**Hand-over after the customer visit**

The customer moulds plastic parts and buys pellets in bulk boxes. Today a man leans into each box with a suction lance, which is slow, hard on the back and leaves pellets in the corners. They want a vacuum unloader that stands over the box and empties it unattended. We see 150 machines a year.

- **Boxes:** on pallets of 1016 x 1219 or 1000 x 1200 mm, pushed in end on. Pallet and box stand up to 950 mm tall. One person changes the box, without lifting gear.
- **Emptying:** down to the pallet and into the corners, covering the whole surface about once a minute. Boxes have a thin film liner, so rest no more than 20 N on the pellets.
- **Line:** their loader supplies the vacuum through 2 inch line (tube 50.8 x 1.6 mm).
- **Supply:** 230 V single phase. No compressed air.
- **Room:** a bay 1.65 m square, 4.2 m to the pipework.
- **Mass:** under 120 kg, since it is moved between bays.
- **Knocks:** 100 N sideways anywhere must neither tip nor damage it.
- **Safety:** no finger trap between the raised working end and the frame (ISO 13854, 25 mm).
- **Surroundings:** indoors, dusty, and flowing pellets build up static.
- **Later:** other sites have taller boxes and higher halls. Everything above the stand should carry over, with at least 1.6 m of vertical travel.

Aim for a works cost of 2,500 euros. We are a sheet-metal and light machining shop. There is money for one simple dedicated tool, not for moulds, and no electronics staff to look after a control system.

The designer's answer:

**A surface that sinks, in a box that is not round**

The pellets start near the box's rim and end at the pallet, so the suction point must follow them down by most of a metre. A 1000 x 1200 box has its side walls 500 mm from the middle and its corners √(500² + 600²) = 781 mm away. A rigid arm long enough for the corners would hit the sides.

A gantry could cover the rectangle, but it needs two more driven axes and a control system. I turn the head about a vertical axis instead. Near the middle, brushes move the pellets outward. At the edge, a flexible hose trails round the wall and swings out into the corners. That takes one small motor.

For the descent I compare a powered hoist with a balanced trolley. The hoist needs a second motor, a level sensor and logic, which neither the cost aim nor the staffing allows. A trolley with a counterweight sinks by itself. A steel disc of 100 x 10 mm with its slot weighs 0.56 kg, or 5.5 N, so pulling or adding discs trims the load on the liner. I plan 20 discs on a base and leave about 13 N on the pellets while the hose is empty.

**Standing over the box**

A column beside the box would need a base reaching under the pallet, where the boards are in the way. So a platform spans the box, 1330 x 250 mm, with 1220 mm clear below it. The legs leave 1170 mm between them for a 1016 pallet, or 1146 mm between the bolt ends on their inner faces.

The 100 N knock decides their spread. At the lifting eye, 3.71 m up, it makes 371 N m. Upright legs beside the narrow platform would stand about 156 mm from its middle, and 95 kg, rather less than the machine weighs, would hold only 932 N x 0.156 m = 145 N m. Leaning the legs 22 degrees puts the feet 639 mm out. Sideways, even with all the weight taken 64 mm off centre at the mast, 932 x (0.61 - 0.064) = 509 N m remains.

The legs are 50 x 2 mm square steel tube. Angle braces join front to rear outside the pallet's path. Two low bars tie the legs for moving and come off at work.

**The mast**

The later boxes set the mast's length: 20 mm for foot and buffer, 1790 mm of travel, 495 mm of trolley plate and 25 mm of top buffer make 2330 mm. On this stand, blocks on the uprights limit travel to 1070 mm, and the brushes stop 15 mm above the floor.

Steel tubes with bolted-on tracks would need straightening and aligning. An aluminium extrusion brings box, screw ports and running rib in one section. At 2 x 2.33 m x 150 we use about 700 m a year, so this is where the one tool goes. Each upright is 1420 mm plus a 910 mm extension, joined by two solid bars.

Four grooved acetal wheels on 608 bearings run on the ribs. With 100 N at the brush tips, 2136 mm below the lower wheels, and wheels 342 mm apart, the upper wheel takes 625 N and the lower 725 N. Both push the uprights apart, by an estimated 3 mm, or 7 mm if the mast feet gave no hold. The wheel flanges overlap the ribs by 17 mm. The front axles sit in slots to set the play.

**Turning a two-metre suction tube**

The turning tube is ordinary 2 inch conveying tube, 1991 mm long. The same knock puts about 204 N m on it at the pulley's screw holes. Less those holes, that is about 78 MPa, with a peak near 210 MPa at a hole's edge, still under the 240 MPa at which 6061-T6 yields. The tube does bend, by about 60 mm at the tips. A thicker wall would narrow the bore or leave the standard size, so I accept that.

It runs in two acetal bushes 204 mm apart. A collar on each takes thrust, and an O-ring above the upper bush keeps the vacuum in. Plastic bushes insulate, so a bronze leaf rubs on the lower collar to drain the static charge. The tube is hard anodised, which insulates too, so it is masked and left bare under the lower collar and in the coupling. The pickup tube would hang insulated on its hose, so the hose's wire has to be bared at both ends and folded inside against the elbow and the pickup tube, which the model doesn't show yet.

I estimate 5.5 N m for the pellets, 3.2 for the bushes and 0.3 for the seal, 9 N m in all. A hollow gearbox round a 51 mm tube would be a costly special. Of a standard 6 W gearmotor beside it I ask only 6 N m at 2 rpm. Pulleys of 63 and 125 mm turn that into 1.01 rpm and 11.9 N m, say 11 after losses. The belt pulls 285 N on a shaft good for 500 N. It should slip between 12 and 16 N m, which is at most 8 N m at gears rated for 20. It is a link belt, so it can be changed without drawing the tube.

**Walls and corners**

The fixed arm and its clear skid turn within 386 mm. If a 1000 mm box stands against the bolt ends on one pair of legs, its near side is 427 mm from the axis, so they still pass. The second brush arm reaches about 510 mm and folds 80 degrees against a spring of 1.1 N/mm when the wall pushes it. The pickup hose is 900 mm long and ends in a slotted tube with a smooth rim for the liner. The rigid elbow has a 150 mm bend radius and joins the tube by a slit sleeve and band clamp, so the head comes off with one bolt.

**What our shop makes of it**

At 150 a year nothing is moulded or cast. Plates, guards and hood are laser cut, and bent where needed, so their flanges double as stiffeners and screw faces. Legs, bars and arms are sawn from stock and drilled in jigs. Where a bolt crosses a thin tube, a sleeve stops it from crushing the walls. Wheels, bushes, collars and pulleys are turned. Gearmotor, belt, bearings, brushes, hoses and electrical parts are bought.

**Wires, hoses and cords**

The mains cord climbs a rear leg to a box with fuse, two-pole switch and jog button. A four-core cord is clipped up the rear upright and hangs in a loop to the trolley. A vacuum switch on the trolley, piped to the swivel, starts the motor, so no signal from the loader is needed. The upper hose runs to a fixed outlet on the mast, which keeps the loader's line off the trolley. One cord lifts the trolley and is made fast on a cleat. Another leads down outside the box.

**Putting it together**

First come the stand, mast feet and uprights. The trolley is built on the bench with its tube, belt and guards, then run onto the ribs from above before the top rail closes the mast. Head, weight, hoses and cords follow. For service the hood lifts off and unplugs, and a jack screw re-tensions the belt.

**Check against the brief**

- Pallets: met, 1140 mm between the feet and 1146 mm between the legs' bolt ends, with the low bars off.
- Height of 950 mm: met for the rigid head, with brush tips at 1085 mm. How far the free hose droops is to be tested; past 135 mm, the head needs a hook to carry it.
- Down to the pallet: met, the brushes reach 15 mm above the floor.
- Corners: to be tested. The hose is long enough, but only its own stiffness pushes it out. If that is too weak, a spring must be added at the elbow.
- Once a minute: met, 1.01 rpm.
- 20 N on the pellets: missed with a full hose. To the 13 N, 1 kg of pellets in hose and tube can add 9.8 N, which makes 23 N. A 21st disc must go on, for about 17 N. To be measured at both ends of travel, since hose and cords add their share.
- 2 inch line, 230 V, no air: met, with an outlet tube of 50.8 x 1.6 mm, a single-phase plug and nothing pneumatic to feed.
- Bay: met, 1466 x 1358 mm in 1650 mm square, and 3.77 m of the 4.2 m to the top of the upper hose's bend.
- Mass: about 108 kg by the sizes of the pieces, low bars included, to be weighed. Chute, park switch and the 21st disc must keep within the 12 kg that remain.
- 100 N knock: tipping and tube stress met by calculation; the spread of the ribs and the wheels' hold along their axles are to be tested. The mast feet, which take about 240 N m from a knock at the lifting eye, are still to be calculated.
- Finger gap: to be measured for the rigid head. It is 35 mm at its tightest, under the beam flange. The top buffer is 25 mm tall for this, as one of 15 mm would leave 25 mm, with nothing in hand if it gives. Missed for the hose, which can straighten against a leg when no box is there. A positively opening park switch must keep the motor dead, jog button included, until the brush tips are below 950 mm. Its place, the cam that holds it open over the top 135 mm of travel, and its wiring are still to be worked out.
- Box change by one person: to be tested. Vacuum starts the head at any height, so the main switch must be off. I chose that over a park switch, and it relies on the operator. That is not safe enough, so the switch named above must take it over.
- Travel of 1.6 m: met by mast and trolley, 1790 mm without the stop blocks. Taller legs and longer cords are still to be designed.
- Dust and static: to be tested. The wheel bearings are sealed. The leaf and earth wires are there to lead off the charge, by way of the hose's wire and the turning tube's bare places. The tube's contact with the collar, and the whole path from the pickup tube to earth, are to be measured.
- Cost: not costed. Every piece, chute and switch included, must be priced against the 2,500 euros before release. The counterweight, the single standard gearmotor and the lack of moulds serve it.

The counterweight hangs unguarded behind the mast, as low as 1.48 m above the floor. A sheet-metal chute must enclose its whole travel, with one side that unscrews for trimming the discs and a floor worked out to catch it if the rope parts; this adds some mass and cost.

The model that follows does not yet have the park switch and the chute. Both concern people's safety, so we will not release the machine to you until they are in it.

design.py (build123d, millimetres) builds the pieces and their assembly, and ends with product, the parts list, where each made piece names the folder of its shop programs. Its other words: bodies: what moves as one, the first standing still; joins: how the copies of a body hold; joints: a tree, each at 0 in the pose drawn; stops: copies that meet at the end of a range; couples: gears, screws, belts and cables; springs: their two ends; cables: drawn only; order: each copy with the way it comes from, and how far; show: about six seconds of the product at work; yearly: how many are made in a year; spec: the ratings, loads, sizes and flows of such a product; drives: what moves each axis; tools: tool points with their payload. Part 1 of 4:

FILE: design.py
"""A vacuum unloader for bulk boxes of plastic pellets.

A trolley hangs on a counterweight between two uprights. It carries a conveying tube that turns once a
minute. The head at the tube's foot rides on the pellets, brushes them outward and sucks them up.
"""
from functools import cache
from math import acos, cos, degrees, radians, sin, sqrt, tan

from build123d import *


CLEAR = {3: 3.4, 4: 4.5, 5: 5.5, 6: 6.6, 8: 9, 10: 11}  # clearance holes, ISO 273
PITCH = {3: 0.5, 4: 0.7, 5: 0.8, 6: 1, 8: 1.25, 10: 1.5}
DOG_D, DOG_L, DOG_SCREW_L, DOG_SEAT, DOG_TURNS = 5.5, 2, 10, 5.6, (0, -90)  # ISO 4028 M8: the plain dog fills its hole through the tube's wall, and the shoulder clamps the tube
SLEEVE_D, SLEEVE_SEAT, SLEEVE_WALL = {6: 10, 8: 12}, {6: 10.5, 8: 12.5}, 1.5  # sleeves keep through bolts from crushing a tube
CLINCH_HOLE = 5.4
PILOT = {3.5: 2.8, 4.8: 3.8}  # holes for tapping screws
LEAD_IN = 0.5

# ---------------------------------------------------------------- stand
HEADROOM = 1220
PLATFORM_L, PLATFORM_W = 1330, 250
BEAM_W, BEAM_H, BEAM_T = 50, 75, 5
DECK_Z, DECK_Y = HEADROOM + BEAM_H, PLATFORM_W / 2
CROSS_X = 310  # cross members keep the beams from twisting under the mast
COVER_HOLE_X = 540  # for a cover over the box
FAIRLEAD_DROP = 40  # the eye keeps the pull cord out of the box and the head's way
LEG_X, LEG_LEAN, LEG_L = 610, 22, 1378
LEG_W, LEG_WALL, LEG_R = 50, 2, 4
LEG_HEEL_Z = 1197  # where the leg's inner face meets its plate
WELD_PLATE_T = 6
LEG_PLATE_W, LEG_PLATE_H = 110, 105
LEG_BOLT_X, LEG_BOLT_DROP = 38, 32
FOOT_D = 80
FOOT_Y = DECK_Y + WELD_PLATE_T + LEG_W / 2 / cos(radians(LEG_LEAN)) + (LEG_HEEL_Z - WELD_PLATE_T) * tan(radians(LEG_LEAN))
SIDE_X = LEG_X + LEG_W / 2
ANGLE_W, ANGLE_T, ANGLE_GAUGE = 40, 3, 24
BRACE_L, BRACE_Z, BRACE_BOLT_Y, CASTER_HOLE_Y = 1190, 160, 12, (480, 555)
SIDE_BAR_L, SIDE_BAR_AT, SIDE_BAR_VENT = 900, (56, 66), 6
BAR_PLATE_W, BAR_PLATE_H = 95, 112
PANEL_Z, PANEL_H, PANEL_T, PANEL_BOLT_Z = 480, 160, 3, 50
LOW_BAR_S, EXTENSION_HOLE_S = 333, 112  # holes, along the leg from its foot
# The two low bars tie the legs while the machine is moved. They stay off at work, where a pallet of 1016 x 1219 or 1000 x 1200 goes in end on
FRONT_BAR_L, FRONT_BAR_W, FRONT_BAR_GAUGE = 1270, 30, 18
REAR_BAR_L = 1310

# ---------------------------------------------------------------- mast
# 100 N across the head parts the ribs by 3 mm, and by 7 if the feet gave no hold; the wheels' flanges overlap them by 17
MAST_W, MAST_D, MAST_WALL, MAST_SKIN = 128, 55, 2.5, 2  # the inner wall takes the screws
MAST_X = -MAST_W / 2
RIB_T, RIB_H = 5, 31
PORT_X, PORT_D, PORT_BOSS, PORT_THREAD = 57, 6.8, 12, 24
UPRIGHT_L, EXTENSION_L = 1420, 910
SEAM_Z = DECK_Z + UPRIGHT_L
MAST_TOP = SEAM_Z + EXTENSION_L
MAST_SCREWS = [(x, z) for x in (-16, 16) for z in (32, 102)]
ACCESS_D = 15
SPLICE_W, SPLICE_T, SPLICE_L, SPLICE_X, SPLICE_Z = 15, 50, 240, 28, (25, 95)  # they stand on edge and fill the uprights' depth
STRIP_W, STRIP_T, STRIP_GAP = 50, 1, 5
MAST_FOOT_L, MAST_FOOT_H, MAST_FOOT_T, MAST_FOOT_R = 540, 110, 5, 24
GUSSET_H, GUSSET_TOP, GUSSET_BASE, GUSSET_R = 200, 60, 300, 125
MAST_FOOT_BOLT_X, MAST_FOOT_BOLT_Y = (-245, -125, 125, 245), 28
FOOT_WINDOWS = [(-231, 50, 20, 34), (-172, 58, 28, 12)]
BUFFER_D, BUFFER_H, TOP_BUFFER_H, BUFFER_STUD, BUFFER_Y, TOP_BUFFER_Y = 20, 15, 25, 18, 86, -80
STOP_BLOCK_W, STOP_BLOCK_L, STOP_BLOCK_H, STOP_BLOCK_X, STOP_SCREW_Z = 25, 50, 50, -16, (12, 38)
RAIL_T, RAIL_FLANGE_H, RAIL_WAIST_X, RAIL_WAIST_Y, RAIL_EAR_W, RAIL_EAR_H, RAIL_LAP = 4, 67, 30, 54, 37, 74, 2
SHEAVE_D, SHEAVE_ROOT, SHEAVE_GROOVE, SHEAVE_Z = 56, 48, 5, 35
KEEPER_GAP = 0.8  # from a pulley's rim to the pin that keeps a slack rope in its groove
ROPE_D, CORD_D = 2, 4
ROPE_Y, WEIGHT_Y = 30, 275
THIMBLE_R, THIMBLE_TIP, THIMBLE_T, THIMBLE_W, FERRULE_L = 6, 15, 1, 3.6, 10
CLEAT_Z, CLEAT_L, CLEAT_H, CLEAT_SCREW = 600, 75, 18, 11  # high enough that the lifting cord's bight hangs clear of the platform
LIFT_SHEAVE_X = 10
DISC_D, DISC_T, DISCS, WEIGHT_ROD_L = 100, 10, 20, 280
LOCK_ROD_Y, LOCK_ROD_L = 30, 240
WEIGHT_Z = 1750

# ---------------------------------------------------------------- trolley; heights (_H) count from the plate's lower edge
TALL_STROKE = 1790  # on the tall stand, with the lower buffers in the mast feet
STROKE = 1070  # on these legs, with the buffers on their blocks: the brushes stop just above the floor
TROLLEY_Z = DECK_Z + MAST_FOOT_T + BUFFER_H + TALL_STROKE
WHEEL_D, WHEEL_ROOT, WHEEL_LAND_D, WHEEL_W, WHEEL_GROOVE, WHEEL_MOUTH = 68, 34, 48, 16, 5.6, 7.6
WHEEL_Y, WHEEL_H, WHEEL_ADJUST = DECK_Y - RIB_H - WHEEL_ROOT / 2, (116, 458), 3
BEARING_D, BEARING_B, BEARING_SHOULDER, BEARING_GRIP = 22, 7, 19, 0.1  # 608
CIRCLIP_D, CIRCLIP_GROOVE, CIRCLIP_T = 23, 1.1, 1  # DIN 472, 22 x 1
SPACER_D, SPACER_BORE, SPACER_L = 12, 8.2, 6.5
SPACER_FOOT_D, SPACER_FOOT_L = 17, 4
AXLE_REACH = SPACER_L + BEARING_B / 2  # from the plate to the middle of a wheel
PLATE_W, PLATE_T, PLATE_H = 180, 6, MAST_TOP - TOP_BUFFER_H - TROLLEY_Z
PLATE_X = MAST_X - AXLE_REACH  # the face toward the tube
PLATE_BACK, PLATE_MID = PLATE_X - PLATE_T, PLATE_X - PLATE_T / 2
BELT_NOTCH_W, BELT_NOTCH_H = 124, 46
ROPE_EYE_H, ROPE_EYE_T, ROPE_EYE_L = PLATE_H - 22, 5, 26
TUBE_D, TUBE_WALL = 50.8, 1.6  # 2 inch conveying tube
TUBE_BORE, TUBE_SOCKET = TUBE_D - 2 * TUBE_WALL, 51
HOSE_D, HOSE_RIB_D, HOSE_LAP = 54, 57, 40
HOSE_BORE, CLAMP_BORE = TUBE_D - 0.4, HOSE_D - 0.5  # the hose is stretched onto its tube, and the band squeezes it
BLOCK_H, BLOCK_T, BLOCK_W, BLOCK_FRONT = 50, 15, 146, 42
BLOCK_SCREW_Y, GUARD_SCREW_X, LIFT_EYE_AT = 44, (10, 32), (-50, -30)
BUSH_SEAT, BUSH_GRIP, BUSH_L, BUSH_FLANGE_D, BUSH_FLANGE_T = 57, 0.1, 17, 64, 3
BUSH_BORE = 51.2  # closes by BUSH_GRIP when pressed in
SWIVEL_H, SWIVEL_D, SWIVEL_L, SWIVEL_GRIP_Z = 255, 70, 68, 10  # clamped to the plate round its bush, which stands 204 above the block's
COLLAR_D, COLLAR_L, COLLAR_SCREW_Z, END_FLOAT = 64, 32, 12, 0.5  # the float is set by sliding the swivel collar in its U-bolt
COLLAR_H = (BLOCK_H + BLOCK_T + BUSH_FLANGE_T, SWIVEL_H - BUSH_FLANGE_T - END_FLOAT)  # the two thrust faces
LEAF_T, LEAF_W, LEAF_SCREW_Y, LEAF_KNEE, LEAF_TIP_H, LEAF_FREE = 0.3, 8, 66, (59, 9), 28, 8
TUBE_LEAD = (0.5, 2)  # taper on a tube's end that passes an O-ring
SEAL_SEAT_D, STATIC_SEAT_D = 56.4, 55.7  # O-rings 50 x 3: the running one is squeezed 7% and packed with silicone grease, the static one 18%
SEAL_SEAT_L, SWIVEL_CLEAR_D, SWIVEL_LAND, UPPER_SEAL_Z = 4, 51.8, (33, 47), 52
VACUUM_H, VACUUM_TAP_Z = 215, sum(SWIVEL_LAND) / 2
FIXED_TUBE_H, FIXED_TUBE_L = SWIVEL_H + SWIVEL_LAND[1], 168
SADDLE_H, SADDLE_W, SADDLE_T, SADDLE_TIP = (372, 395, 418), 46, 12, 14
SWIVEL_SADDLE_H, SWIVEL_SADDLE_W, SWIVEL_SADDLE_TIP = SWIVEL_H + SWIVEL_GRIP_Z, 64, 19
U_BOLT_Y, SWIVEL_BOLT_Y, U_BOLT_L, U_BOLT_THREAD = TUBE_D / 2 + 3, SWIVEL_D / 2 + 3, 92, 30
BELT_H, MOTOR_X = 38, -185
MOTOR_PULLEY_PITCH, TUBE_PULLEY_PITCH = 63, 125
V_WIDTH, V_ANGLE, V_CREST, V_ROOT, BELT_DEPTH = 8.5, 38, 2, 9, 4  # groove and belt of section Z, ISO 4183
V_SMALL_D, V_SMALL_ANGLE = 80, 34  # ISO 4183: the groove of a pulley up to this diameter
TUBE_PULLEY_RIM, TUBE_PULLEY_HUB_D, TUBE_PULLEY_HUB, PULLEY_SCREW_Z = (-8, 8), 68, -24, -16
MOTOR_PULLEY_RIM, MOTOR_PULLEY_HUB_D, MOTOR_PULLEY_HUB, MOTOR_SCREW_Z = (-8, 18), 36, -22, -15
SHAFT_D, SHAFT_L, SHAFT_FLAT = 15, 50, 7
SHELF_H, SHELF_T, SHELF_LIP, SHELF_BACK_W, SHELF_BACK = 64, 3, 28, 120, 86
FLOOR_H = SHELF_H + SHELF_T
SHELF_SCREWS = [(y, h) for y in (-40, 40) for h in (92, 135)]
STAY_X, STAY_TAB, STAY_TAB_Y, STAY_SCREW_Y = (-136, -108), 20, 62, 71  # the shelf's lips rise to the plate as stays
STAY_SCREWS = [(s * STAY_SCREW_Y, SHELF_H + SHELF_BACK - STAY_TAB / 2) for s in (-1, 1)]
GEARBOX_X, GEARBOX_W, GEARBOX_H = (-28, 80), 86, 45  # gearmotor's sizes
MOTOR_OFFSET, MOTOR_D, MOTOR_L, MOTOR_BOSS_D, MOTOR_ADJUST = 43, 70, 82, 32, 12
MOTOR_SCREWS = [(x, y) for x in (-20, 70) for y in (-35, 35)]
JACK_H, JACK_L = FLOOR_H + GEARBOX_H / 2, 50  # the screw that pushes the motor back to tension the belt
HOOD_X, HOOD_T, HOOD_EAVE_H, HOOD_SLOPE, HOOD_TAB = -229, 1.5, 146, 52, 24
HOOD_RIDGE_H = HOOD_EAVE_H + (PLATE_BACK - HOOD_T - HOOD_X) * tan(radians(HOOD_SLOPE))
HOOD_SCREW_X, HOOD_SCREW_H, TAB_SCREW_Y = (-208, -140), SHELF_H + 18, 60
TAB_SCREW_H = HOOD_RIDGE_H + 15
LAMP_X, LAMP_H, PANEL_HOLE = -158, (158, 109), 22.5  # IEC 60947-5-1 mounting holes
GUARD_X, GUARD_H, GUARD_TALL, GUARD_T, GUARD_SLOT = 86, 8, 71, 2, 56
TRAY_W, TRAY_H, TRAY_T, TRAY_TONGUE = 114, 12, 1.5, (-38, 80)  # the guard under the motor
TRAY_TAB_Y, TRAY_TAB_H, TRAY_SCREW_Y, TRAY_SCREW_H = 87, 48, 80, (23, 35)
SOCKET_AT, SOCKET_WAY, SOCKET_T, SOCKET_L, SOCKET_SCREW_Y, PLUG_L = (60, 170), 6, 12, 24, 19, 16
GLAND_AT, TERMINAL_AT, CAPACITOR_AT = (-203, 69), (-148, 61), (-114, -67)
EARTH_AT, HOOD_EARTH_AT, PULL_EYE_AT = (-108, 64), (-170, 128), (-216, -72)
TERMINAL_WAY, TERMINAL_ENTRY, TERMINAL_TALL, TERMINAL_EAR, TERMINAL_SCREW_X = 10, 6, 15, 3, 26
OUTLET_X, OUTLET_Z, OUTLET_L = 46, 2335, 170
OUTLET_Y = DECK_Y + MAST_D - TUBE_D / 2
BRACKET_X, BRACKET_Z, BRACKET_H, BRACKET_T = (-42, 60), 2423, 80, 4
BRACKET_BOLT_X, BRACKET_BOLT_Z = -26, (-25, 25)
CUFF_D, CUFF_L = 56, 48
BOX_X, BOX_Z, BOX_W, BOX_H, BOX_D, BOX_WALL, BOX_SCREW_Z = -180, 1380, 70, 116, 60, 2.5, 50
BOX_TERMINAL_AT, BOX_EARTH_AT, BOX_SCREWS = (-14, -12), (20, -14), [(20, -38), (20, 12)]
BOX_TERMINAL_SCREWS = [(BOX_TERMINAL_AT[0], BOX_TERMINAL_AT[1] + s * TERMINAL_SCREW_X) for s in (-1, 1)]
JOG_AT, SWITCH_AT, FUSE_AT, ROCKER_HOLE, BOX_GLAND_OUT = (0, 32), (0, 6), (4, -22), (19.2, 13), 26
CLIP_Z, CLIP_REACH, MAINS_D, TIE_S = (400, 850, 1290), 12, 7, (700, 1150)

# ---------------------------------------------------------------- head: x along the elbow, y along the fixed arm, z from the brush tips
# The head stands drawn up under the platform; at any turn it leaves 35 mm, where a finger needs 25 (ISO 13854)
HEAD_Z, HEAD_TURN = 1085, 180
ELBOW_Z, ELBOW_R, ELBOW_RISE, ELBOW_REACH = 32, 150, 130, 310
ELBOW_TOP = ELBOW_Z + ELBOW_R + ELBOW_RISE
COUPLING_D, COUPLING_SOCKET, COUPLING_LAND = 56, (26, 62), 4  # a slim sleeve, welded to the elbow and clamped on the rotating tube
SLIT_W, SLIT_DEPTH, SLIT_SAW_D, COUPLING_CLAMP_W, HOSE_CLAMP_W = 1.5, 48, 125, 20, 36  # slits and their clamp
SPINDLE_Z = HEAD_Z + ELBOW_TOP + COUPLING_LAND
SPINDLE_L = TROLLEY_Z + SWIVEL_H + SWIVEL_LAND[0] - 1 - SPINDLE_Z
HEAD_PLATE_X, HEAD_PLATE_T, HEAD_PLATE_W, HEAD_PLATE_Z = -28, 8, 124, (30, 170)  # its top is kept low, so that it cannot hook under the beams' flanges
HEAD_PLATE_WING = (86, 94)
CHEEK_T, CHEEK_FLANGE_Z, CHEEK_BOLT_Y, CHEEK_BOLT_Z = 3, (100, 168), 47, (113, 155)
CHEEK_EDGE = [(92, 24), (92, 68), (36, 120), (22, CHEEK_FLANGE_Z[1])]
ARM_W, ARM_WALL, ARM_Z = 40, 2, 68
FIXED_ARM_Y, FIXED_ARM_BOLT_Y = (30, 380), (43, 72)  # arm and sled turn within 390, clear of a 1000 box that stands against the legs
BRUSH_BOLT_Z, BRUSH_LEG_T, BRUSH_LEG_TOP = 66, 2.5, 78
FIXED_BRUSH_L, ARM_BRUSH_L, STUB_BRUSH_L, BRUSH_END = 290, 290, 70, 22
PC_T, SLED_R, SLED_KNEE_Z, SLED_REACH, SLED_CORNER, SLED_TAPER = 2, 6, 50, 200, 40, (58, 70)
SLED_SOLE, SLED_ADJUST = 12, 10  # the brushes cut so far below the sole, which is set in slots
CLEAR_STRIP_Z = (12, 80)
STUB_ROOT_Y, STUB_TURN, STUB_L, STUB_NOSE, STUB_W, STUB_WALL = -25, 235, 130, 18, 35, 3
ARM_TURN, ARM_FOLD, ARM_X, ARM_BOLT_X = 185, 80, (48, 370), (80, 180, 300)
STRAP_W, STRAP_T, STRAP_TAIL, POST_X, LINK_W = 44, 5, 62, -50, 32
STOP_X = STUB_L - (STRAP_W / 2 + 5) / sin(radians(STUB_TURN - ARM_TURN))  # the strap meets the screw's head both ways
PIVOT_SEAT, PIVOT_BORE, PIVOT_PLAY, PIVOT_FLANGE_D, PIVOT_FLANGE_T, PIVOT_BUSH_L = 16, 12, 0.25, 22, 2.1, 14
SPRING_EYE_AT, SPRING_D, SPRING_WIRE, SPRING_COILS, SPRING_PULL = (10, 60), 17, 1.8, 27, 17
PICKUP_HOSE_L, HOSE_BEND, HOSE_CURL_R, HOSE_RIB_PITCH = 900, (140, 110), 350, 15
HOSE_SWING = 66
PICKUP_L, PICKUP_HOLES, PICKUP_HOLE_D, PICKUP_SLOT = 220, (150, 172, 194), 14, (80, 200, 16)
TIP_D, TIP_T, TIP_SPIGOT, TIP_BORE, TIP_PLAY = 62, 10, 14, 20, 0.3
PICKUP_STRAP_W, PICKUP_STRAP_T, PICKUP_SCREW_X = 25, 1.5, (HOSE_LAP / 2, PICKUP_L - TIP_SPIGOT / 2)

X, Y, Z = Vector(1, 0, 0), Vector(0, 1, 0), Vector(0, 0, 1)
BASE = (Align.CENTER, Align.CENTER, Align.MIN)
HANGING = (Align.CENTER, Align.CENTER, Align.MAX)


# ================================================================ shared features
def at(point, way):
    """A place whose z axis points along way."""
    return Plane(Vector(point), z_dir=Vector(way)).location


def polar(r, turn):
    return Vector(r * cos(radians(turn)), r * sin(radians(turn)), 0)


def leg_y(z):
    """How far a leg's centre line stands out at height z."""
    return FOOT_Y - (z - WELD_PLATE_T) * tan(radians(LEG_LEAN))


def outline(*corners):
    """A polygon; a corner (x, y, r) is rounded."""
    turn = sum(a[0] * b[1] - a[1] * b[0] for a, b in zip(corners, corners[1:] + corners[:1]))
    with BuildSketch() as shape:
        Polygon(*[c[:2] for c in (corners if turn > 0 else corners[::-1])], align=None)
        for c in corners:
            if len(c) == 3:
                fillet(shape.vertices().sort_by_distance((c[0], c[1], 0))[0], c[2])
    return shape.sketch


def bent_section(line, t, r):
    """The section of sheet t thick that lies to the left of a line, with bends of inside radius r."""
    points = [Vector(p) for p in line]
    normals = [Z.cross(b - a).normalized() for a, b in zip(points, points[1:])]
    near, far = [], []
    for p, a, b in zip(points, normals[:1] + normals, normals + normals[-1:]):
        q, turn = p + (a + b) * (t / (1 + a.dot(b))), a.cross(b).Z
        radii = [(), ()] if abs(turn) < 1e-9 else [(r + t,), (r,)] if turn > 0 else [(r,), (r + t,)]
        near.append((p.X, p.Y, *radii[0]))
        far.append((q.X, q.Y, *radii[1]))
    return outline(*near, *far[::-1])


def square_bend(start, end, outward, t):
    """A right-angle bend of inside radius t about the line from start to end, beginning on its outward side."""
    a, b = Vector(start), Vector(end)
    edge = Wire.make_polygon([a + outward * t, b + outward * t, b + outward * 2 * t, a + outward * 2 * t])
    return Solid.revolve(Face(edge), 90, Axis(a, b - a))


def square_tube(w, wall, r):
    with BuildSketch() as section:
        RectangleRounded(w, w, r)
        if r > wall:
            RectangleRounded(w - 2 * wall, w - 2 * wall, r - wall, mode=Mode.SUBTRACT)
        else:
            Rectangle(w - 2 * wall, w - 2 * wall, mode=Mode.SUBTRACT)
    return section.sketch


def angle_section(w, h, t):
    return outline((0, 0), (w, 0), (w, t), (t, t), (t, h), (0, h))


def ring(outside, bore):
    with BuildSketch() as section:
        Circle(outside / 2)
        Circle(bore / 2, mode=Mode.SUBTRACT)
    return section.sketch


def turned_section(*corners):
    """The half section of a turned piece from corners (diameter, z); a corner (diameter, z, c) is chamfered."""
    points = [Vector(c[0] / 2, c[1]) for c in corners]
    edge = []
    for k, (p, c) in enumerate(zip(points, corners)):
        beside = (points[k - 1], points[(k + 1) % len(points)])
        edge += [p + (q - p).normalized() * c[2] for q in beside] if len(c) == 3 else [p]
    return Plane.XZ * outline(*[(p.X, p.Y) for p in edge])


def blind_thread(d, depth):
    """What a tap and its drill take out, down from z = 0."""
    with BuildPart() as hole:
        Cylinder(d / 2, depth, align=HANGING)
        Cylinder(round(d - PITCH[d], 1) / 2, depth + 3 * PITCH[d], align=HANGING)
    return hole.part


def sleeved_hole(d, width, bolt=None):
    """What the drills take out of a tube, down from z = 0: the sleeve's seat in the near wall, the bolt's hole in the far one."""
    with BuildPart() as hole:
        Cylinder(SLEEVE_SEAT[d] / 2, width / 2, align=HANGING)
        Cylinder(CLEAR[bolt or d] / 2, width, align=HANGING)
    return hole.part


def sleeve(d, length):
    with BuildPart() as tube:
        extrude(ring(SLEEVE_D[d], SLEEVE_D[d] - 2 * SLEEVE_WALL), -length)
    return tube.part


def v_groove(pitch_d):
    """Corners of a Z groove about z = 0, from below."""
    angle = V_SMALL_ANGLE if pitch_d <= V_SMALL_D else V_ANGLE
    half = lambda out: V_WIDTH / 2 + out * tan(radians(angle / 2))
    return [(pitch_d + 2 * out, side * half(out)) for side, out in ((-1, V_CREST), (-1, -V_ROOT), (1, -V_ROOT), (1, V_CREST))]


# ================================================================ stand
def make_platform_beam():
    with BuildPart() as beam:
        extrude(Plane.YZ * outline((0, 0), (BEAM_W, 0), (BEAM_W, -BEAM_T), (BEAM_T, -BEAM_T), (BEAM_T, -BEAM_H), (0, -BEAM_H)), PLATFORM_L / 2, both=True)
        with Locations(*[at((s * LEG_X + x, 0, -LEG_BOLT_DROP), -Y) for s in (-1, 1) for x in (-LEG_BOLT_X, LEG_BOLT_X)]):
            Hole(CLEAR[10] / 2, BEAM_T)
        with Locations(*[(x, MAST_FOOT_BOLT_Y, 0) for x in (*MAST_FOOT_BOLT_X, -COVER_HOLE_X, COVER_HOLE_X)]):
            Hole(CLEAR[8] / 2, BEAM_T)
        with Locations(*[(s * PLATE_MID, DECK_Y - BUFFER_Y, 0) for s in (-1, 1)]):
            Hole(CLEAR[6] / 2, BEAM_T)
    return beam.part


def make_end_member():
    shoulder = 2 * BEAM_T + 3
    with BuildPart() as member:
        extrude(Plane.XZ * bent_section([(0, -BEAM_H), (0, 0), (-BEAM_W, 0)], BEAM_T, BEAM_T), DECK_Y - BEAM_W, both=True)
        with BuildSketch(Plane.YZ):  # the face reaches under the beams' flanges
            with Locations((0, -(BEAM_H + shoulder) / 2)):
                Rectangle(PLATFORM_W - 2 * BEAM_T, BEAM_H - shoulder)
        extrude(amount=-BEAM_T)
        with Locations(at((0, 0, -FAIRLEAD_DROP), X)):
            Hole(CLEAR[8] / 2, BEAM_T)
    return member.part


LEG_POSE = Pos(0, FOOT_Y, WELD_PLATE_T) * Rot(LEG_LEAN, 0, 0)
BRACE_HOLES = [(leg_y(BRACE_Z + ANGLE_GAUGE) + y, BRACE_Z + ANGLE_GAUGE) for y in (-BRACE_BOLT_Y, BRACE_BOLT_Y)]
PANEL_HOLES = [(leg_y(PANEL_Z + z), PANEL_Z + z) for z in (-PANEL_BOLT_Z, PANEL_BOLT_Z)]

SIDE_HOLES = [LEG_POSE.inverse() * at((LEG_W / 2, y, z), X) for y, z in BRACE_HOLES + PANEL_HOLES]
BAR_HOLE, EXTENSION_HOLE = (at((0, -LEG_W / 2, s), -Y) for s in (LOW_BAR_S, EXTENSION_HOLE_S))


def make_leg():
    own = LEG_POSE.inverse()
    with BuildPart() as leg:
        extrude(Plane.XY.offset(-LEG_W) * square_tube(LEG_W, LEG_WALL, LEG_R), LEG_L + LEG_W)
        split(bisect_by=Plane(own * at((0, 0, WELD_PLATE_T), Z)))
        split(bisect_by=Plane(own * at((0, DECK_Y + WELD_PLATE_T, 0), Y)))
        with Locations(*SIDE_HOLES, BAR_HOLE, EXTENSION_HOLE):
            add(sleeved_hole(8, LEG_W), mode=Mode.SUBTRACT)
    return leg.part


def make_leg_sleeve():
    return sleeve(8, LEG_W - LEG_WALL)


def make_leg_plate():
    with BuildPart() as plate:
        with BuildSketch():
            RectangleRounded(LEG_PLATE_W, LEG_PLATE_H, 3, align=(Align.CENTER, Align.MAX))
            with Locations((-LEG_BOLT_X, -LEG_BOLT_DROP), (LEG_BOLT_X, -LEG_BOLT_DROP)):
                Circle(CLEAR[10] / 2, mode=Mode.SUBTRACT)
        extrude(amount=WELD_PLATE_T)
    return plate.part


def make_foot():
    with BuildPart() as foot:
        with BuildSketch():
            Circle(FOOT_D / 2)
        extrude(amount=WELD_PLATE_T)
    return foot.part


def make_side_brace():
    with BuildPart() as brace:
        extrude(Plane.XZ * angle_section(ANGLE_W, ANGLE_W, ANGLE_T), BRACE_L / 2, both=True)
        with Locations(*[at((0, s * y, ANGLE_GAUGE), X) for s in (-1, 1) for y, _ in BRACE_HOLES], *[(ANGLE_GAUGE, s * y, ANGLE_T) for s in (-1, 1) for y in CASTER_HOLE_Y]):
            Hole(CLEAR[8] / 2, ANGLE_T)
    return brace.part


def make_side_bar():
    with BuildPart() as bar:
        extrude(Plane.XZ * square_tube(LEG_W, LEG_WALL, LEG_R), SIDE_BAR_L / 2, both=True)
        with Locations(at((0, 0, -LEG_W / 2), -Z)):
            Hole(SIDE_BAR_VENT / 2, 2 * LEG_WALL)
    return bar.part


def make_bar_plate():
    with BuildPart() as plate:
        extrude(outline((0, 0), (BAR_PLATE_W, 0, 4), (BAR_PLATE_W, BAR_PLATE_H, 4), (0, BAR_PLATE_H, 4)), WELD_PLATE_T)
    return plate.part


def make_guide_panel():
    low, high = (leg_y(PANEL_Z + s * PANEL_H / 2) + LEG_W / 2 - LEG_R for s in (-1, 1))
    with BuildPart() as panel:
        extrude(outline((-low, -PANEL_H / 2, 5), (low, -PANEL_H / 2, 5), (high, PANEL_H / 2, 5), (-high, PANEL_H / 2, 5)), PANEL_T)
        with Locations(*[(s * y, z - PANEL_Z) for s in (-1, 1) for y, z in PANEL_HOLES]):
            Hole(CLEAR[8] / 2)
    return panel.part


def low_bar(length, w, gauge):
    with BuildPart() as bar:
        extrude(Plane.YZ * angle_section(w, w, ANGLE_T), length / 2, both=True)
        with Locations(*[at((s * LEG_X, 0, gauge), Y) for s in (-1, 1)]):
            Hole(CLEAR[8] / 2, ANGLE_T)
    return bar.part


def make_front_bar():
    return low_bar(FRONT_BAR_L, FRONT_BAR_W, FRONT_BAR_GAUGE)


def make_rear_bar():
    return low_bar(REAR_BAR_L, ANGLE_W, ANGLE_GAUGE)


# ================================================================ mast
def mast_foot(inward):
    """A gusseted angle, its flange toward inward along y. The upright's rib stands in its slot."""
    half, t = MAST_FOOT_L / 2, MAST_FOOT_T
    with BuildPart() as foot:
        line = [(0, GUSSET_H), (0, 0), (inward * BEAM_W, 0)][::inward]
        extrude(Plane.YZ * bent_section(line, t, t), half, both=True)
        with BuildSketch(Plane.XZ) as face:
            with BuildLine():
                Polyline((0, 0), (half, 0), (half, MAST_FOOT_H), (GUSSET_BASE / 2, MAST_FOOT_H))
                RadiusArc((GUSSET_BASE / 2, MAST_FOOT_H), (GUSSET_TOP / 2, GUSSET_H), GUSSET_R)
                Polyline((GUSSET_TOP / 2, GUSSET_H), (0, GUSSET_H), (0, 0))
            make_face()
            fillet(face.vertices().sort_by_distance((half, MAST_FOOT_H, 0))[0], MAST_FOOT_R)
            mirror(about=Plane.YZ)
        extrude(amount=BEAM_W, both=True, mode=Mode.INTERSECT)
        with Locations((MAST_X, 0, 0)):
            Box(RIB_T + 1, 2 * (RIB_H + 1), GUSSET_H, align=BASE, mode=Mode.SUBTRACT)
        with Locations(*[at((MAST_X + x, 0, z), Y) for x, z in MAST_SCREWS], *[(x, inward * MAST_FOOT_BOLT_Y, 0) for x in MAST_FOOT_BOLT_X]):
            Hole(CLEAR[8] / 2, t)
        with Locations((PLATE_MID, inward * (DECK_Y - BUFFER_Y), 0)):
            Hole(CLEAR[6] / 2, t)
    return foot.part


def make_front_mast_foot():
    with BuildPart() as foot:
        add(mast_foot(1))
        with BuildSketch(Plane.XZ):
            for x, z, w, h in FOOT_WINDOWS:
                with Locations((x, z)):
                    RectangleRounded(w, h, 3)
        extrude(amount=-MAST_FOOT_T, mode=Mode.SUBTRACT)
    return foot.part


def make_rear_mast_foot():
    with BuildPart() as foot:
        add(mast_foot(-1))
        with Locations(*[at((BOX_X - x, 0, BOX_Z - DECK_Z + z), Y) for x, z in (*BOX_SCREWS, BOX_EARTH_AT)]):
            Hole(4 / 2, MAST_FOOT_T)
        with Locations(*[at((BOX_X - x, 0, BOX_Z - DECK_Z + z), Y) for x, z in BOX_TERMINAL_SCREWS]):
            Hole(3 / 2, MAST_FOOT_T)
    return foot.part


@cache
def mast_section():
    """A box with three screw ports, and the rib that the wheels run on."""
    middle = -MAST_D / 2
    with BuildSketch() as room:
        with Locations((0, -MAST_WALL)):
            Rectangle(MAST_W - 2 * MAST_SKIN, MAST_D - MAST_WALL - MAST_SKIN, align=(Align.CENTER, Align.MAX))
        with Locations((0, middle)):
            Rectangle(MAST_SKIN, MAST_D, mode=Mode.SUBTRACT)
            with GridLocations(PORT_X, 0, 3, 1):
                Circle(PORT_BOSS / 2, mode=Mode.SUBTRACT)
        fillet(room.vertices(), 1.5)
    with BuildSketch() as section:
        half, rib = MAST_W / 2, RIB_T / 2
        add(outline((-half, -MAST_D, 2), (half, -MAST_D, 2), (half, 0, 2), (rib, 0, 0.4), (rib, RIB_H, 1), (-rib, RIB_H, 1), (-rib, 0, 0.4), (-half, 0, 2)))
        add(room.sketch, mode=Mode.SUBTRACT)
        with Locations((0, middle)), GridLocations(PORT_X, 0, 3, 1):
            Circle(PORT_D / 2, mode=Mode.SUBTRACT)
    return section.sketch


STOP_BLOCK_Z = TROLLEY_Z - STROKE - BUFFER_H - STOP_BLOCK_H


def upright(side):
    """side: 1 in front, -1 at the rear, where it stands turned round."""
    holes = [*MAST_SCREWS, *[(side * STOP_BLOCK_X, STOP_BLOCK_Z + z - DECK_Z) for z in STOP_SCREW_Z]]
    with BuildPart() as rail:
        extrude(mast_section(), UPRIGHT_L)
        with Locations(*[at((x, 0, z), Y) for x, z in holes]):
            Hole(CLEAR[8] / 2, 2 * MAST_WALL)
        with Locations(*[at((x, -MAST_D, z), -Y) for x, z in holes]):  # for the screws' heads and the key
            Hole(ACCESS_D / 2, 2 * MAST_WALL)
        with Locations(*[at((s * SPLICE_X, 0, UPRIGHT_L - z), Y) for s in (-1, 1) for z in SPLICE_Z]):
            Hole(CLEAR[6] / 2, 2 * MAST_WALL)
    return rail.part


def make_front_upright():
    with BuildPart() as rail:
        add(upright(1))
        with Locations((0, -MAST_D / 2, 0)):  # for the eye that the trolley is lashed to in transport
            Hole(8 / 2, PORT_THREAD)
        with Locations(*[at((MAST_W / 2, -MAST_D / 2, CLEAT_Z + s * CLEAT_SCREW), X) for s in (-1, 1)]):
            Hole(PILOT[3.5] / 2, MAST_W / 2 - PORT_X)
    return rail.part


BRACKET_HOLES = [at((MAST_X - BRACKET_BOLT_X, 0, BRACKET_Z + z - DECK_Z), Y) for z in BRACKET_BOLT_Z]


def make_mast_sleeve():
    return sleeve(6, MAST_D - MAST_SKIN)


def make_rear_upright():
    with BuildPart() as rail:
        add(upright(-1))
        with Locations(*BRACKET_HOLES):
            add(sleeved_hole(6, MAST_D), mode=Mode.SUBTRACT)
        with Locations(*[at((SPLICE_X + CLIP_REACH, 0, z), Y) for z in CLIP_Z]):
            Hole(PILOT[3.5] / 2, 2 * MAST_WALL)
    return rail.part


def make_upright_extension():
    with BuildPart() as rail:
        extrude(mast_section(), EXTENSION_L)
        with Locations(*[at((s * SPLICE_X, 0, z), Y) for s in (-1, 1) for z in SPLICE_Z]):
            Hole(CLEAR[6] / 2, 2 * MAST_WALL)
        with Locations(*[(x, -MAST_D / 2, EXTENSION_L) for x in (-PORT_X, 0)]):
            Hole(8 / 2, PORT_THREAD)
    return rail.part


def make_splice_bar():
    with BuildPart() as bar:
        with BuildSketch():
            Rectangle(SPLICE_W, SPLICE_T)
        extrude(amount=SPLICE_L / 2, both=True)
        with Locations(*[at((0, SPLICE_T / 2, s * z), Y) for s in (-1, 1) for z in SPLICE_Z]):
            add(blind_thread(6, 16), mode=Mode.SUBTRACT)
    return bar.part


def make_stop_block():
    """Stands on an upright's inner face, and carries a lower buffer."""
    with BuildPart() as block:
        with BuildSketch():
            Rectangle(STOP_BLOCK_W, STOP_BLOCK_L, align=(Align.CENTER, Align.MIN))
        extrude(amount=STOP_BLOCK_H)
        with Locations(*[at((0, 0, z), -Y) for z in STOP_SCREW_Z]):
            add(blind_thread(8, 20), mode=Mode.SUBTRACT)
        with Locations((0, DECK_Y - BUFFER_Y, STOP_BLOCK_H)):
            add(blind_thread(6, BUFFER_STUD + 2), mode=Mode.SUBTRACT)
    return block.part


def cover_strip(length):
    """Closes the access holes in the front upright."""
    with BuildPart() as strip:
        with BuildSketch():
            with Locations((0, length / 2)):
                RectangleRounded(STRIP_W, length - 2 * STRIP_GAP, 2)
        extrude(amount=STRIP_T)
    return strip.part


def make_lower_cover_strip():
    return cover_strip(UPRIGHT_L)


def make_upper_cover_strip():
    return cover_strip(EXTENSION_L)


PORT_Y = DECK_Y + MAST_D / 2
ROPE_R, CORD_R = (SHEAVE_ROOT + ROPE_D) / 2, (SHEAVE_ROOT + CORD_D) / 2
LIFT_SHEAVE_Y = -PORT_Y
ROPE_SHEAVE_Y = (ROPE_Y + ROPE_R, WEIGHT_Y - ROPE_R)
FLANGE_X, EAR_X = PLATE_MID - AXLE_REACH, LIFT_SHEAVE_X + AXLE_REACH
KEEPER_R = SHEAVE_D / 2 + KEEPER_GAP + 5 / 2
KEEPER_PINS = [*[at((FLANGE_X - RAIL_T, y + KEEPER_R * cos(radians(a)), SHEAVE_Z + KEEPER_R * sin(radians(a))), -X) for y, a in zip(ROPE_SHEAVE_Y, (135, 45))],
               at((EAR_X + RAIL_T, LIFT_SHEAVE_Y, SHEAVE_Z + KEEPER_R), X)]  # each in the middle of its rope's wrap
RAIL_SCREWS = [(MAST_X - PORT_X, -PORT_Y), (MAST_X, PORT_Y), (MAST_X + PORT_X, PORT_Y)]


def make_top_rail():
    """Ties the uprights together. Its long flange carries the rope's two pulleys, its ear the lifting cord's."""
    t, end, waist = RAIL_T, DECK_Y + MAST_D, RAIL_WAIST_Y
    left, right, ear_front, ear_back = FLANGE_X + t, EAR_X - t, LIFT_SHEAVE_Y - RAIL_EAR_W / 2, LIFT_SHEAVE_Y + RAIL_EAR_W / 2
    with BuildPart() as rail:
        extrude(outline((-MAST_W - RAIL_LAP, -end, 2), (0, -end, 2), (0, ear_front, 3), (right, ear_front), (right, ear_back), (-RAIL_WAIST_X, ear_back, 8), (-RAIL_WAIST_X, -ear_back, 8), (RAIL_LAP, -ear_back, 4), (RAIL_LAP, end, 2),
                        (left, end), (left, -waist), (left + t, -waist), (left + t, -waist - 2 * t), (-MAST_W - RAIL_LAP, -waist - 2 * t, 4)), t)
        add(square_bend((left, -waist, 2 * t), (left, end, 2 * t), -Z, t))
        add(square_bend((right, ear_back, 2 * t), (right, ear_front, 2 * t), -Z, t))
        nose = WEIGHT_Y + 7
        extrude(Plane.YZ.offset(FLANGE_X - t) * outline((-waist, 2 * t), (end, 2 * t), (end, 3 * t), (nose, 5 * t, 8), (nose, RAIL_FLANGE_H, 8), (0, RAIL_FLANGE_H, 12), (-waist, RAIL_FLANGE_H / 2, 8)), t)
        extrude(Plane.YZ.offset(EAR_X) * outline((ear_front, 2 * t), (ear_back, 2 * t), (ear_back, RAIL_EAR_H, 14), (ear_front, RAIL_EAR_H, 14)), t)
        with Locations((FLANGE_X, ROPE_Y, 0)):  # the rope's window runs right through the bend
            Box(2 * (AXLE_REACH + 6), 12, 4 * t, align=BASE, mode=Mode.SUBTRACT)
        with Locations(*RAIL_SCREWS, (MAST_X, -PORT_Y)):
            Hole(CLEAR[8] / 2, t)
        with Locations((PLATE_MID, TOP_BUFFER_Y)):
            Hole(CLEAR[6] / 2, t)
        with Locations(*[at((FLANGE_X, y, SHEAVE_Z), X) for y in ROPE_SHEAVE_Y], at((EAR_X, LIFT_SHEAVE_Y, SHEAVE_Z), X)):
            Hole(SPACER_BORE / 2, t)
        with Locations(*KEEPER_PINS):
            Hole(5 / 2, t)
    return rail.part


def roller(d, groove):
    """A wheel with the seat of a 608 bearing, between a shoulder and a circlip; groove lists the corners of its tread."""
    w, b, seat = WHEEL_W / 2, BEARING_B / 2, BEARING_D - BEARING_GRIP
    clip = [(seat, b + CIRCLIP_GROOVE), (CIRCLIP_D, b + CIRCLIP_GROOVE), (CIRCLIP_D, b), (seat, b)]
    with BuildPart() as wheel:
        revolve(turned_section((BEARING_SHOULDER, -w), (d, -w, LEAD_IN), *groove, (d, w, LEAD_IN), (seat, w, LEAD_IN), *clip, (seat, -b), (BEARING_SHOULDER, -b)))
    return wheel.part


def make_guide_wheel():
    """Its flanks guide on the rib near the tread, and open out beyond."""
    g, mouth = WHEEL_GROOVE / 2, WHEEL_MOUTH / 2
    return roller(WHEEL_D, [(WHEEL_D, -mouth), (WHEEL_LAND_D, -g), (WHEEL_ROOT, -g), (WHEEL_ROOT, g), (WHEEL_LAND_D, g), (WHEEL_D, mouth)])


def make_cord_pulley():
    g = SHEAVE_GROOVE / 2
    return roller(SHEAVE_D, [(SHEAVE_D, -2 * g), (SHEAVE_ROOT, -g), (SHEAVE_ROOT, g), (SHEAVE_D, 2 * g)])


def make_wheel_spacer():
    """Its foot spans the slot in the aluminium plate; its nose bears on the bearing's inner ring only."""
    with BuildPart() as spacer:
        revolve(turned_section((SPACER_BORE, 0), (SPACER_FOOT_D, 0, 0.3), (SPACER_FOOT_D, SPACER_FOOT_L, 0.3), (SPACER_D, SPACER_FOOT_L), (SPACER_D, SPACER_L, 0.3), (SPACER_BORE, SPACER_L)))
    return spacer.part


def make_weight_disc():
    """Slides sideways onto the rod, 5.5 N a disc; the lock rod then passes through all of them. With the trolley's share of hose and cord, about 13 N rest on the pellets."""
    with BuildPart() as disc:
        with BuildSketch():
            Circle(DISC_D / 2)
            SlotCenterPoint((DISC_D / 4, 0), (0, 0), DISC_T, mode=Mode.SUBTRACT)
        extrude(amount=DISC_T)
        with Locations((0, -LOCK_ROD_Y), (0, LOCK_ROD_Y)):
            Hole(CLEAR[8] / 2)
    return disc.part


def make_weight_base():
    with BuildPart() as disc:
        extrude(ring(DISC_D, DISC_T), DISC_T)
        with Locations((0, LOCK_ROD_Y)):
            Hole(CLEAR[8] / 2)
    return disc.part


def make_outlet_bracket():
    left, right = BRACKET_X
    with BuildPart() as bracket:
        with BuildSketch():
            with Locations(((left + right) / 2, 0)):
                RectangleRounded(right - left, BRACKET_H, 5)
            with Locations(*[(BRACKET_BOLT_X, z) for z in BRACKET_BOLT_Z]):
                Circle(CLEAR[6] / 2, mode=Mode.SUBTRACT)
        extrude(amount=BRACKET_T)
    return bracket.part


def make_outlet_tube():
    """The loader's 2 inch line goes onto its lower end."""
    with BuildPart() as tube:
        extrude(ring(TUBE_D, TUBE_BORE), OUTLET_L)
    return tube.part


# ================================================================ trolley
U_BOLTS = [*[(U_BOLT_Y, h) for h in SADDLE_H], (SWIVEL_BOLT_Y, SWIVEL_SADDLE_H)]
TRAY_SCREWS = [(s * TRAY_SCREW_Y, h) for s in (-1, 1) for h in TRAY_SCREW_H]
SOCKET_SCREWS = [(SOCKET_AT[0] + s * SOCKET_SCREW_Y, SOCKET_AT[1] + SOCKET_L / 2) for s in (-1, 1)]


def make_trolley_plate():
    half, notch = PLATE_W / 2, BELT_NOTCH_W / 2
    with BuildPart() as plate:
        extrude(outline((-half, 0, 2), (-notch, 0, 2), (-notch, BELT_NOTCH_H, 4), (notch, BELT_NOTCH_H, 4), (notch, 0, 2), (half, 0, 2), (half, PLATE_H, 2), (-half, PLATE_H, 2)), PLATE_T)
        with BuildSketch():
            with Locations(*[(WHEEL_Y, h) for h in WHEEL_H]):
                Circle(SPACER_BORE / 2)
            with Locations(*[(-WHEEL_Y, h) for h in WHEEL_H]):  # the front wheels are set against their rib
                SlotCenterToCenter(WHEEL_ADJUST, SPACER_BORE)
            with Locations(*SHELF_SCREWS, *[(s * y, h) for y, h in U_BOLTS for s in (-1, 0, 1)], *[(s * BLOCK_SCREW_Y, BLOCK_H + BLOCK_T / 2) for s in (-1, 1)]):
                Circle(CLEAR[6] / 2)
            with Locations((0, VACUUM_H)):
                Circle(CLEAR[10] / 2)
            with Locations((ROPE_Y, ROPE_EYE_H)):
                Circle(CLEAR[6] / 2)
            with Locations((0, JACK_H)):
                Circle(6 / 2)
            with Locations((-TAB_SCREW_Y, TAB_SCREW_H), (TAB_SCREW_Y, TAB_SCREW_H), *TRAY_SCREWS, *STAY_SCREWS):
                Circle(4 / 2)
            with Locations(*SOCKET_SCREWS):
                Circle(3 / 2)
        extrude(amount=PLATE_T, mode=Mode.SUBTRACT)
    return plate.part


def make_bearing_block():
    half, mid = BLOCK_W / 2, BLOCK_T / 2
    with BuildPart() as block:
        extrude(outline((PLATE_X, -half), (BLOCK_FRONT, -half, 3), (BLOCK_FRONT, half, 3), (PLATE_X, half)), BLOCK_T)
        Hole(BUSH_SEAT / 2)
        chamfer(block.edges().filter_by(GeomType.CIRCLE).filter_by(lambda e: abs(e.radius - BUSH_SEAT / 2) < 0.01).sort_by(Axis.Z)[-1], LEAD_IN)
        with Locations(LIFT_EYE_AT):
            Hole(6 / 2)
        with Locations((0, LEAF_SCREW_Y, BLOCK_T)):
            add(blind_thread(4, 9), mode=Mode.SUBTRACT)
        with Locations(*[at((PLATE_X, s * BLOCK_SCREW_Y, mid), -X) for s in (-1, 1)]):
            add(blind_thread(6, 16), mode=Mode.SUBTRACT)
        with Locations(*[at((x, s * half, mid), s * Y) for s in (-1, 1) for x in GUARD_SCREW_X]):
            add(blind_thread(5, 12), mode=Mode.SUBTRACT)
    return block.part


def make_tube_bush():
    outside, top = BUSH_SEAT + BUSH_GRIP, BUSH_FLANGE_T
    with BuildPart() as bush:
        revolve(turned_section((BUSH_BORE, -BUSH_L, LEAD_IN), (outside, -BUSH_L, LEAD_IN), (outside, 0), (BUSH_FLANGE_D, 0), (BUSH_FLANGE_D, top, LEAD_IN), (BUSH_BORE, top, 1)))
    return bush.part


def dog_places(r, z):
    return [at(polar(r, a) + Z * z, polar(1, a)) for a in DOG_TURNS]


def make_thrust_collar():
    """One lies on each bush: the lower carries the tube's weight, the upper the vacuum's pull, and they keep the bushes in their seats."""
    with BuildPart() as collar:
        revolve(turned_section((TUBE_SOCKET, 0, LEAD_IN), (COLLAR_D, 0, LEAD_IN), (COLLAR_D, COLLAR_L, LEAD_IN), (TUBE_SOCKET, COLLAR_L, LEAD_IN)))
        with Locations(*dog_places(COLLAR_D / 2, COLLAR_SCREW_Z)):
            Hole(8 / 2, COLLAR_D / 4)
    return collar.part


def make_earthing_leaf():
    """Rubs on the thrust collar, and leads off the charge that the pellets leave on the tube."""
    (knee_y, knee_z), touch = LEAF_KNEE, COLLAR_D / 2
    with BuildPart() as leaf:
        extrude(Plane.YZ * bent_section([(touch + 2.4, LEAF_TIP_H + 5), (touch - 0.25, LEAF_TIP_H), (knee_y, knee_z), (knee_y, 0), (BLOCK_W / 2 - 1, 0)], LEAF_T, 1), LEAF_W / 2, both=True)
        with Locations((0, LEAF_SCREW_Y)):
            Hole(CLEAR[4] / 2, 1)
    return leaf.part


def make_swivel_collar():
    """From below: the bush's seat, the O-ring's, room for the turning tube, a land with the vacuum tap, the fixed tube's socket with its O-ring."""
    seal, (low, high) = BUSH_L + SEAL_SEAT_L, SWIVEL_LAND
    groove = [(TUBE_SOCKET, UPPER_SEAL_Z + SEAL_SEAT_L), (STATIC_SEAT_D, UPPER_SEAL_Z + SEAL_SEAT_L), (STATIC_SEAT_D, UPPER_SEAL_Z), (TUBE_SOCKET, UPPER_SEAL_Z)]
    with BuildPart() as collar:
        revolve(turned_section((BUSH_SEAT, 0, LEAD_IN), (SWIVEL_D, 0, 1), (SWIVEL_D, SWIVEL_L, 1), (TUBE_SOCKET, SWIVEL_L, LEAD_IN), *groove, (TUBE_SOCKET, high), (TUBE_BORE, high), (TUBE_BORE, low),
                               (SWIVEL_CLEAR_D, low), (SWIVEL_CLEAR_D, seal), (SEAL_SEAT_D, seal), (SEAL_SEAT_D, BUSH_L + 2 * LEAD_IN), (BUSH_SEAT, BUSH_L)))
        with Locations(at((0, SWIVEL_D / 2, VACUUM_TAP_Z), Y)):
            Hole(5 / 2, SWIVEL_D / 4)
    return collar.part


def tapered_tube(length):
    step, run = TUBE_LEAD
    with BuildPart() as tube:
        revolve(turned_section((TUBE_BORE, 0), (TUBE_D - 2 * step, 0), (TUBE_D, run), (TUBE_D, length - run), (TUBE_D - 2 * step, length), (TUBE_BORE, length)))
    return tube.part


def make_fixed_tube():
    return tapered_tube(FIXED_TUBE_L)


def tube_saddle(d, width, tip):
    with BuildPart() as saddle:
        with BuildSketch():
            with Locations((PLATE_X, 0)):
                Rectangle(-PLATE_X - tip, width, align=(Align.MIN, Align.CENTER))
            Circle(d / 2, mode=Mode.SUBTRACT)
        extrude(amount=SADDLE_T)
        with Locations(at((PLATE_X, 0, SADDLE_T / 2), -X)):
            add(blind_thread(6, 16), mode=Mode.SUBTRACT)
    return saddle.part


def make_saddle():
    return tube_saddle(TUBE_D, SADDLE_W, SADDLE_TIP)


def make_swivel_saddle():
    return tube_saddle(SWIVEL_D, SWIVEL_SADDLE_W, SWIVEL_SADDLE_TIP)


DOG_H = (BELT_H + PULLEY_SCREW_Z, COLLAR_H[0] + COLLAR_SCREW_Z, COLLAR_H[1] - COLLAR_SCREW_Z)


def make_rotating_tube():
    """The dogs of the pulley's and the thrust collars' screws fill its holes. Hard anodised, but bare under the lower collar and in the coupling, to lead off its charge."""
    with BuildPart() as tube:
        add(tapered_tube(SPINDLE_L))
        with Locations(*[place for h in DOG_H for place in dog_places(TUBE_D / 2, TROLLEY_Z + h - SPINDLE_Z)]):
            Hole(DOG_SEAT / 2, 2 * TUBE_WALL)
    return tube.part


def belt_pulley(pitch_d, rim, hub_d, hub, bore):
    d = pitch_d + 2 * V_CREST
    with BuildPart() as pulley:
        revolve(turned_section((bore, hub, LEAD_IN), (hub_d, hub, 1), (hub_d, rim[0]), (d, rim[0], LEAD_IN), *v_groove(pitch_d), (d, rim[1], LEAD_IN), (bore, rim[1], LEAD_IN)))
    return pulley.part


def make_tube_pulley():
    with BuildPart() as pulley:
        add(belt_pulley(TUBE_PULLEY_PITCH, TUBE_PULLEY_RIM, TUBE_PULLEY_HUB_D, TUBE_PULLEY_HUB, TUBE_SOCKET))
        with Locations(*dog_places(TUBE_PULLEY_HUB_D / 2, PULLEY_SCREW_Z)):
            Hole(8 / 2, TUBE_PULLEY_HUB_D / 4)
    return pulley.part

def make_motor_pulley():
    with BuildPart() as pulley:
        add(belt_pulley(MOTOR_PULLEY_PITCH, MOTOR_PULLEY_RIM, MOTOR_PULLEY_HUB_D, MOTOR_PULLEY_HUB, SHAFT_D))
        with Locations(*[at(side * MOTOR_PULLEY_HUB_D / 2 + Z * MOTOR_SCREW_Z, side) for side in (-X, -Y)]):  # one screw bears on the flat
            Hole(6 / 2, MOTOR_PULLEY_HUB_D / 2)
    return pulley.part


SHELF_Y = PLATE_W / 2 - HOOD_T


def make_motor_shelf():
    """Two stays reach over the wheels' nuts to the plate, and hold the floor level against the belt's pull."""
    t, front = SHELF_T, HOOD_X + HOOD_T + 0.5
    back, lip_end, side = PLATE_BACK - 2 * t, PLATE_BACK - 20, SHELF_Y - 2 * t
    with BuildPart() as shelf:
        extrude(Plane.YZ.offset(front) * bent_section([(-SHELF_Y, SHELF_LIP), (-SHELF_Y, 0), (SHELF_Y, 0), (SHELF_Y, SHELF_LIP)], t, t), lip_end - front)
        extrude(outline((lip_end, -side + t), (back - t, -side + t, 2), (back - t, -SHELF_BACK_W / 2), (back - t, SHELF_BACK_W / 2), (back - t, side - t, 2), (lip_end, side - t)), t)
        extrude(Plane.XZ * bent_section([(lip_end, 0), (PLATE_BACK, 0), (PLATE_BACK, SHELF_BACK)], t, t), SHELF_BACK_W / 2, both=True)
        (foot, crown), low = STAY_X, SHELF_BACK - STAY_TAB
        stay = outline((foot, SHELF_LIP), (lip_end, SHELF_LIP), (lip_end, low, t), (back, low), (back, SHELF_BACK), (crown, SHELF_BACK, 2 * t))
        extrude(Plane.XZ.offset(SHELF_Y - t) * stay, t)
        extrude(Plane.XZ.offset(-SHELF_Y) * stay, t)
        tab = bent_section([(PLATE_BACK, STAY_TAB_Y), (PLATE_BACK, SHELF_Y), (back - t, SHELF_Y)], t, t)
        for section in (tab, mirror(tab, Plane.XZ, mode=Mode.PRIVATE)):
            extrude(Plane.XY.offset(low) * section, STAY_TAB, Z)
        with BuildSketch():
            with Locations((MOTOR_X, 0)):  # the motor slides to tension the belt
                SlotCenterToCenter(MOTOR_ADJUST, MOTOR_BOSS_D + 0.5)
                with Locations(*MOTOR_SCREWS):
                    SlotCenterToCenter(MOTOR_ADJUST, CLEAR[5])
            with Locations(GLAND_AT):
                Circle(16.5 / 2)
            with Locations(CAPACITOR_AT):
                Circle(CLEAR[8] / 2)
            with Locations(EARTH_AT):
                Circle(CLEAR[4] / 2)
            with Locations(PULL_EYE_AT):
                Circle(CLEAR[6] / 2)
            with Locations(TERMINAL_AT), GridLocations(2 * TERMINAL_SCREW_X, 0, 2, 1):
                Circle(3 / 2)
        extrude(amount=t, mode=Mode.SUBTRACT)
        with Locations(*[at((PLATE_BACK, y, h - SHELF_H), X) for y, h in (*SHELF_SCREWS, (0, JACK_H))]):
            Hole(CLEAR[6] / 2, t)
        with Locations(*[at((PLATE_BACK, y, h - SHELF_H), X) for y, h in STAY_SCREWS]):
            Hole(CLEAR[4] / 2, t)
        with Locations(*[at((x, 0, HOOD_SCREW_H - SHELF_H), Y) for x in HOOD_SCREW_X]):  # clinch nuts
            Hole(CLINCH_HOLE / 2)
    return shelf.part
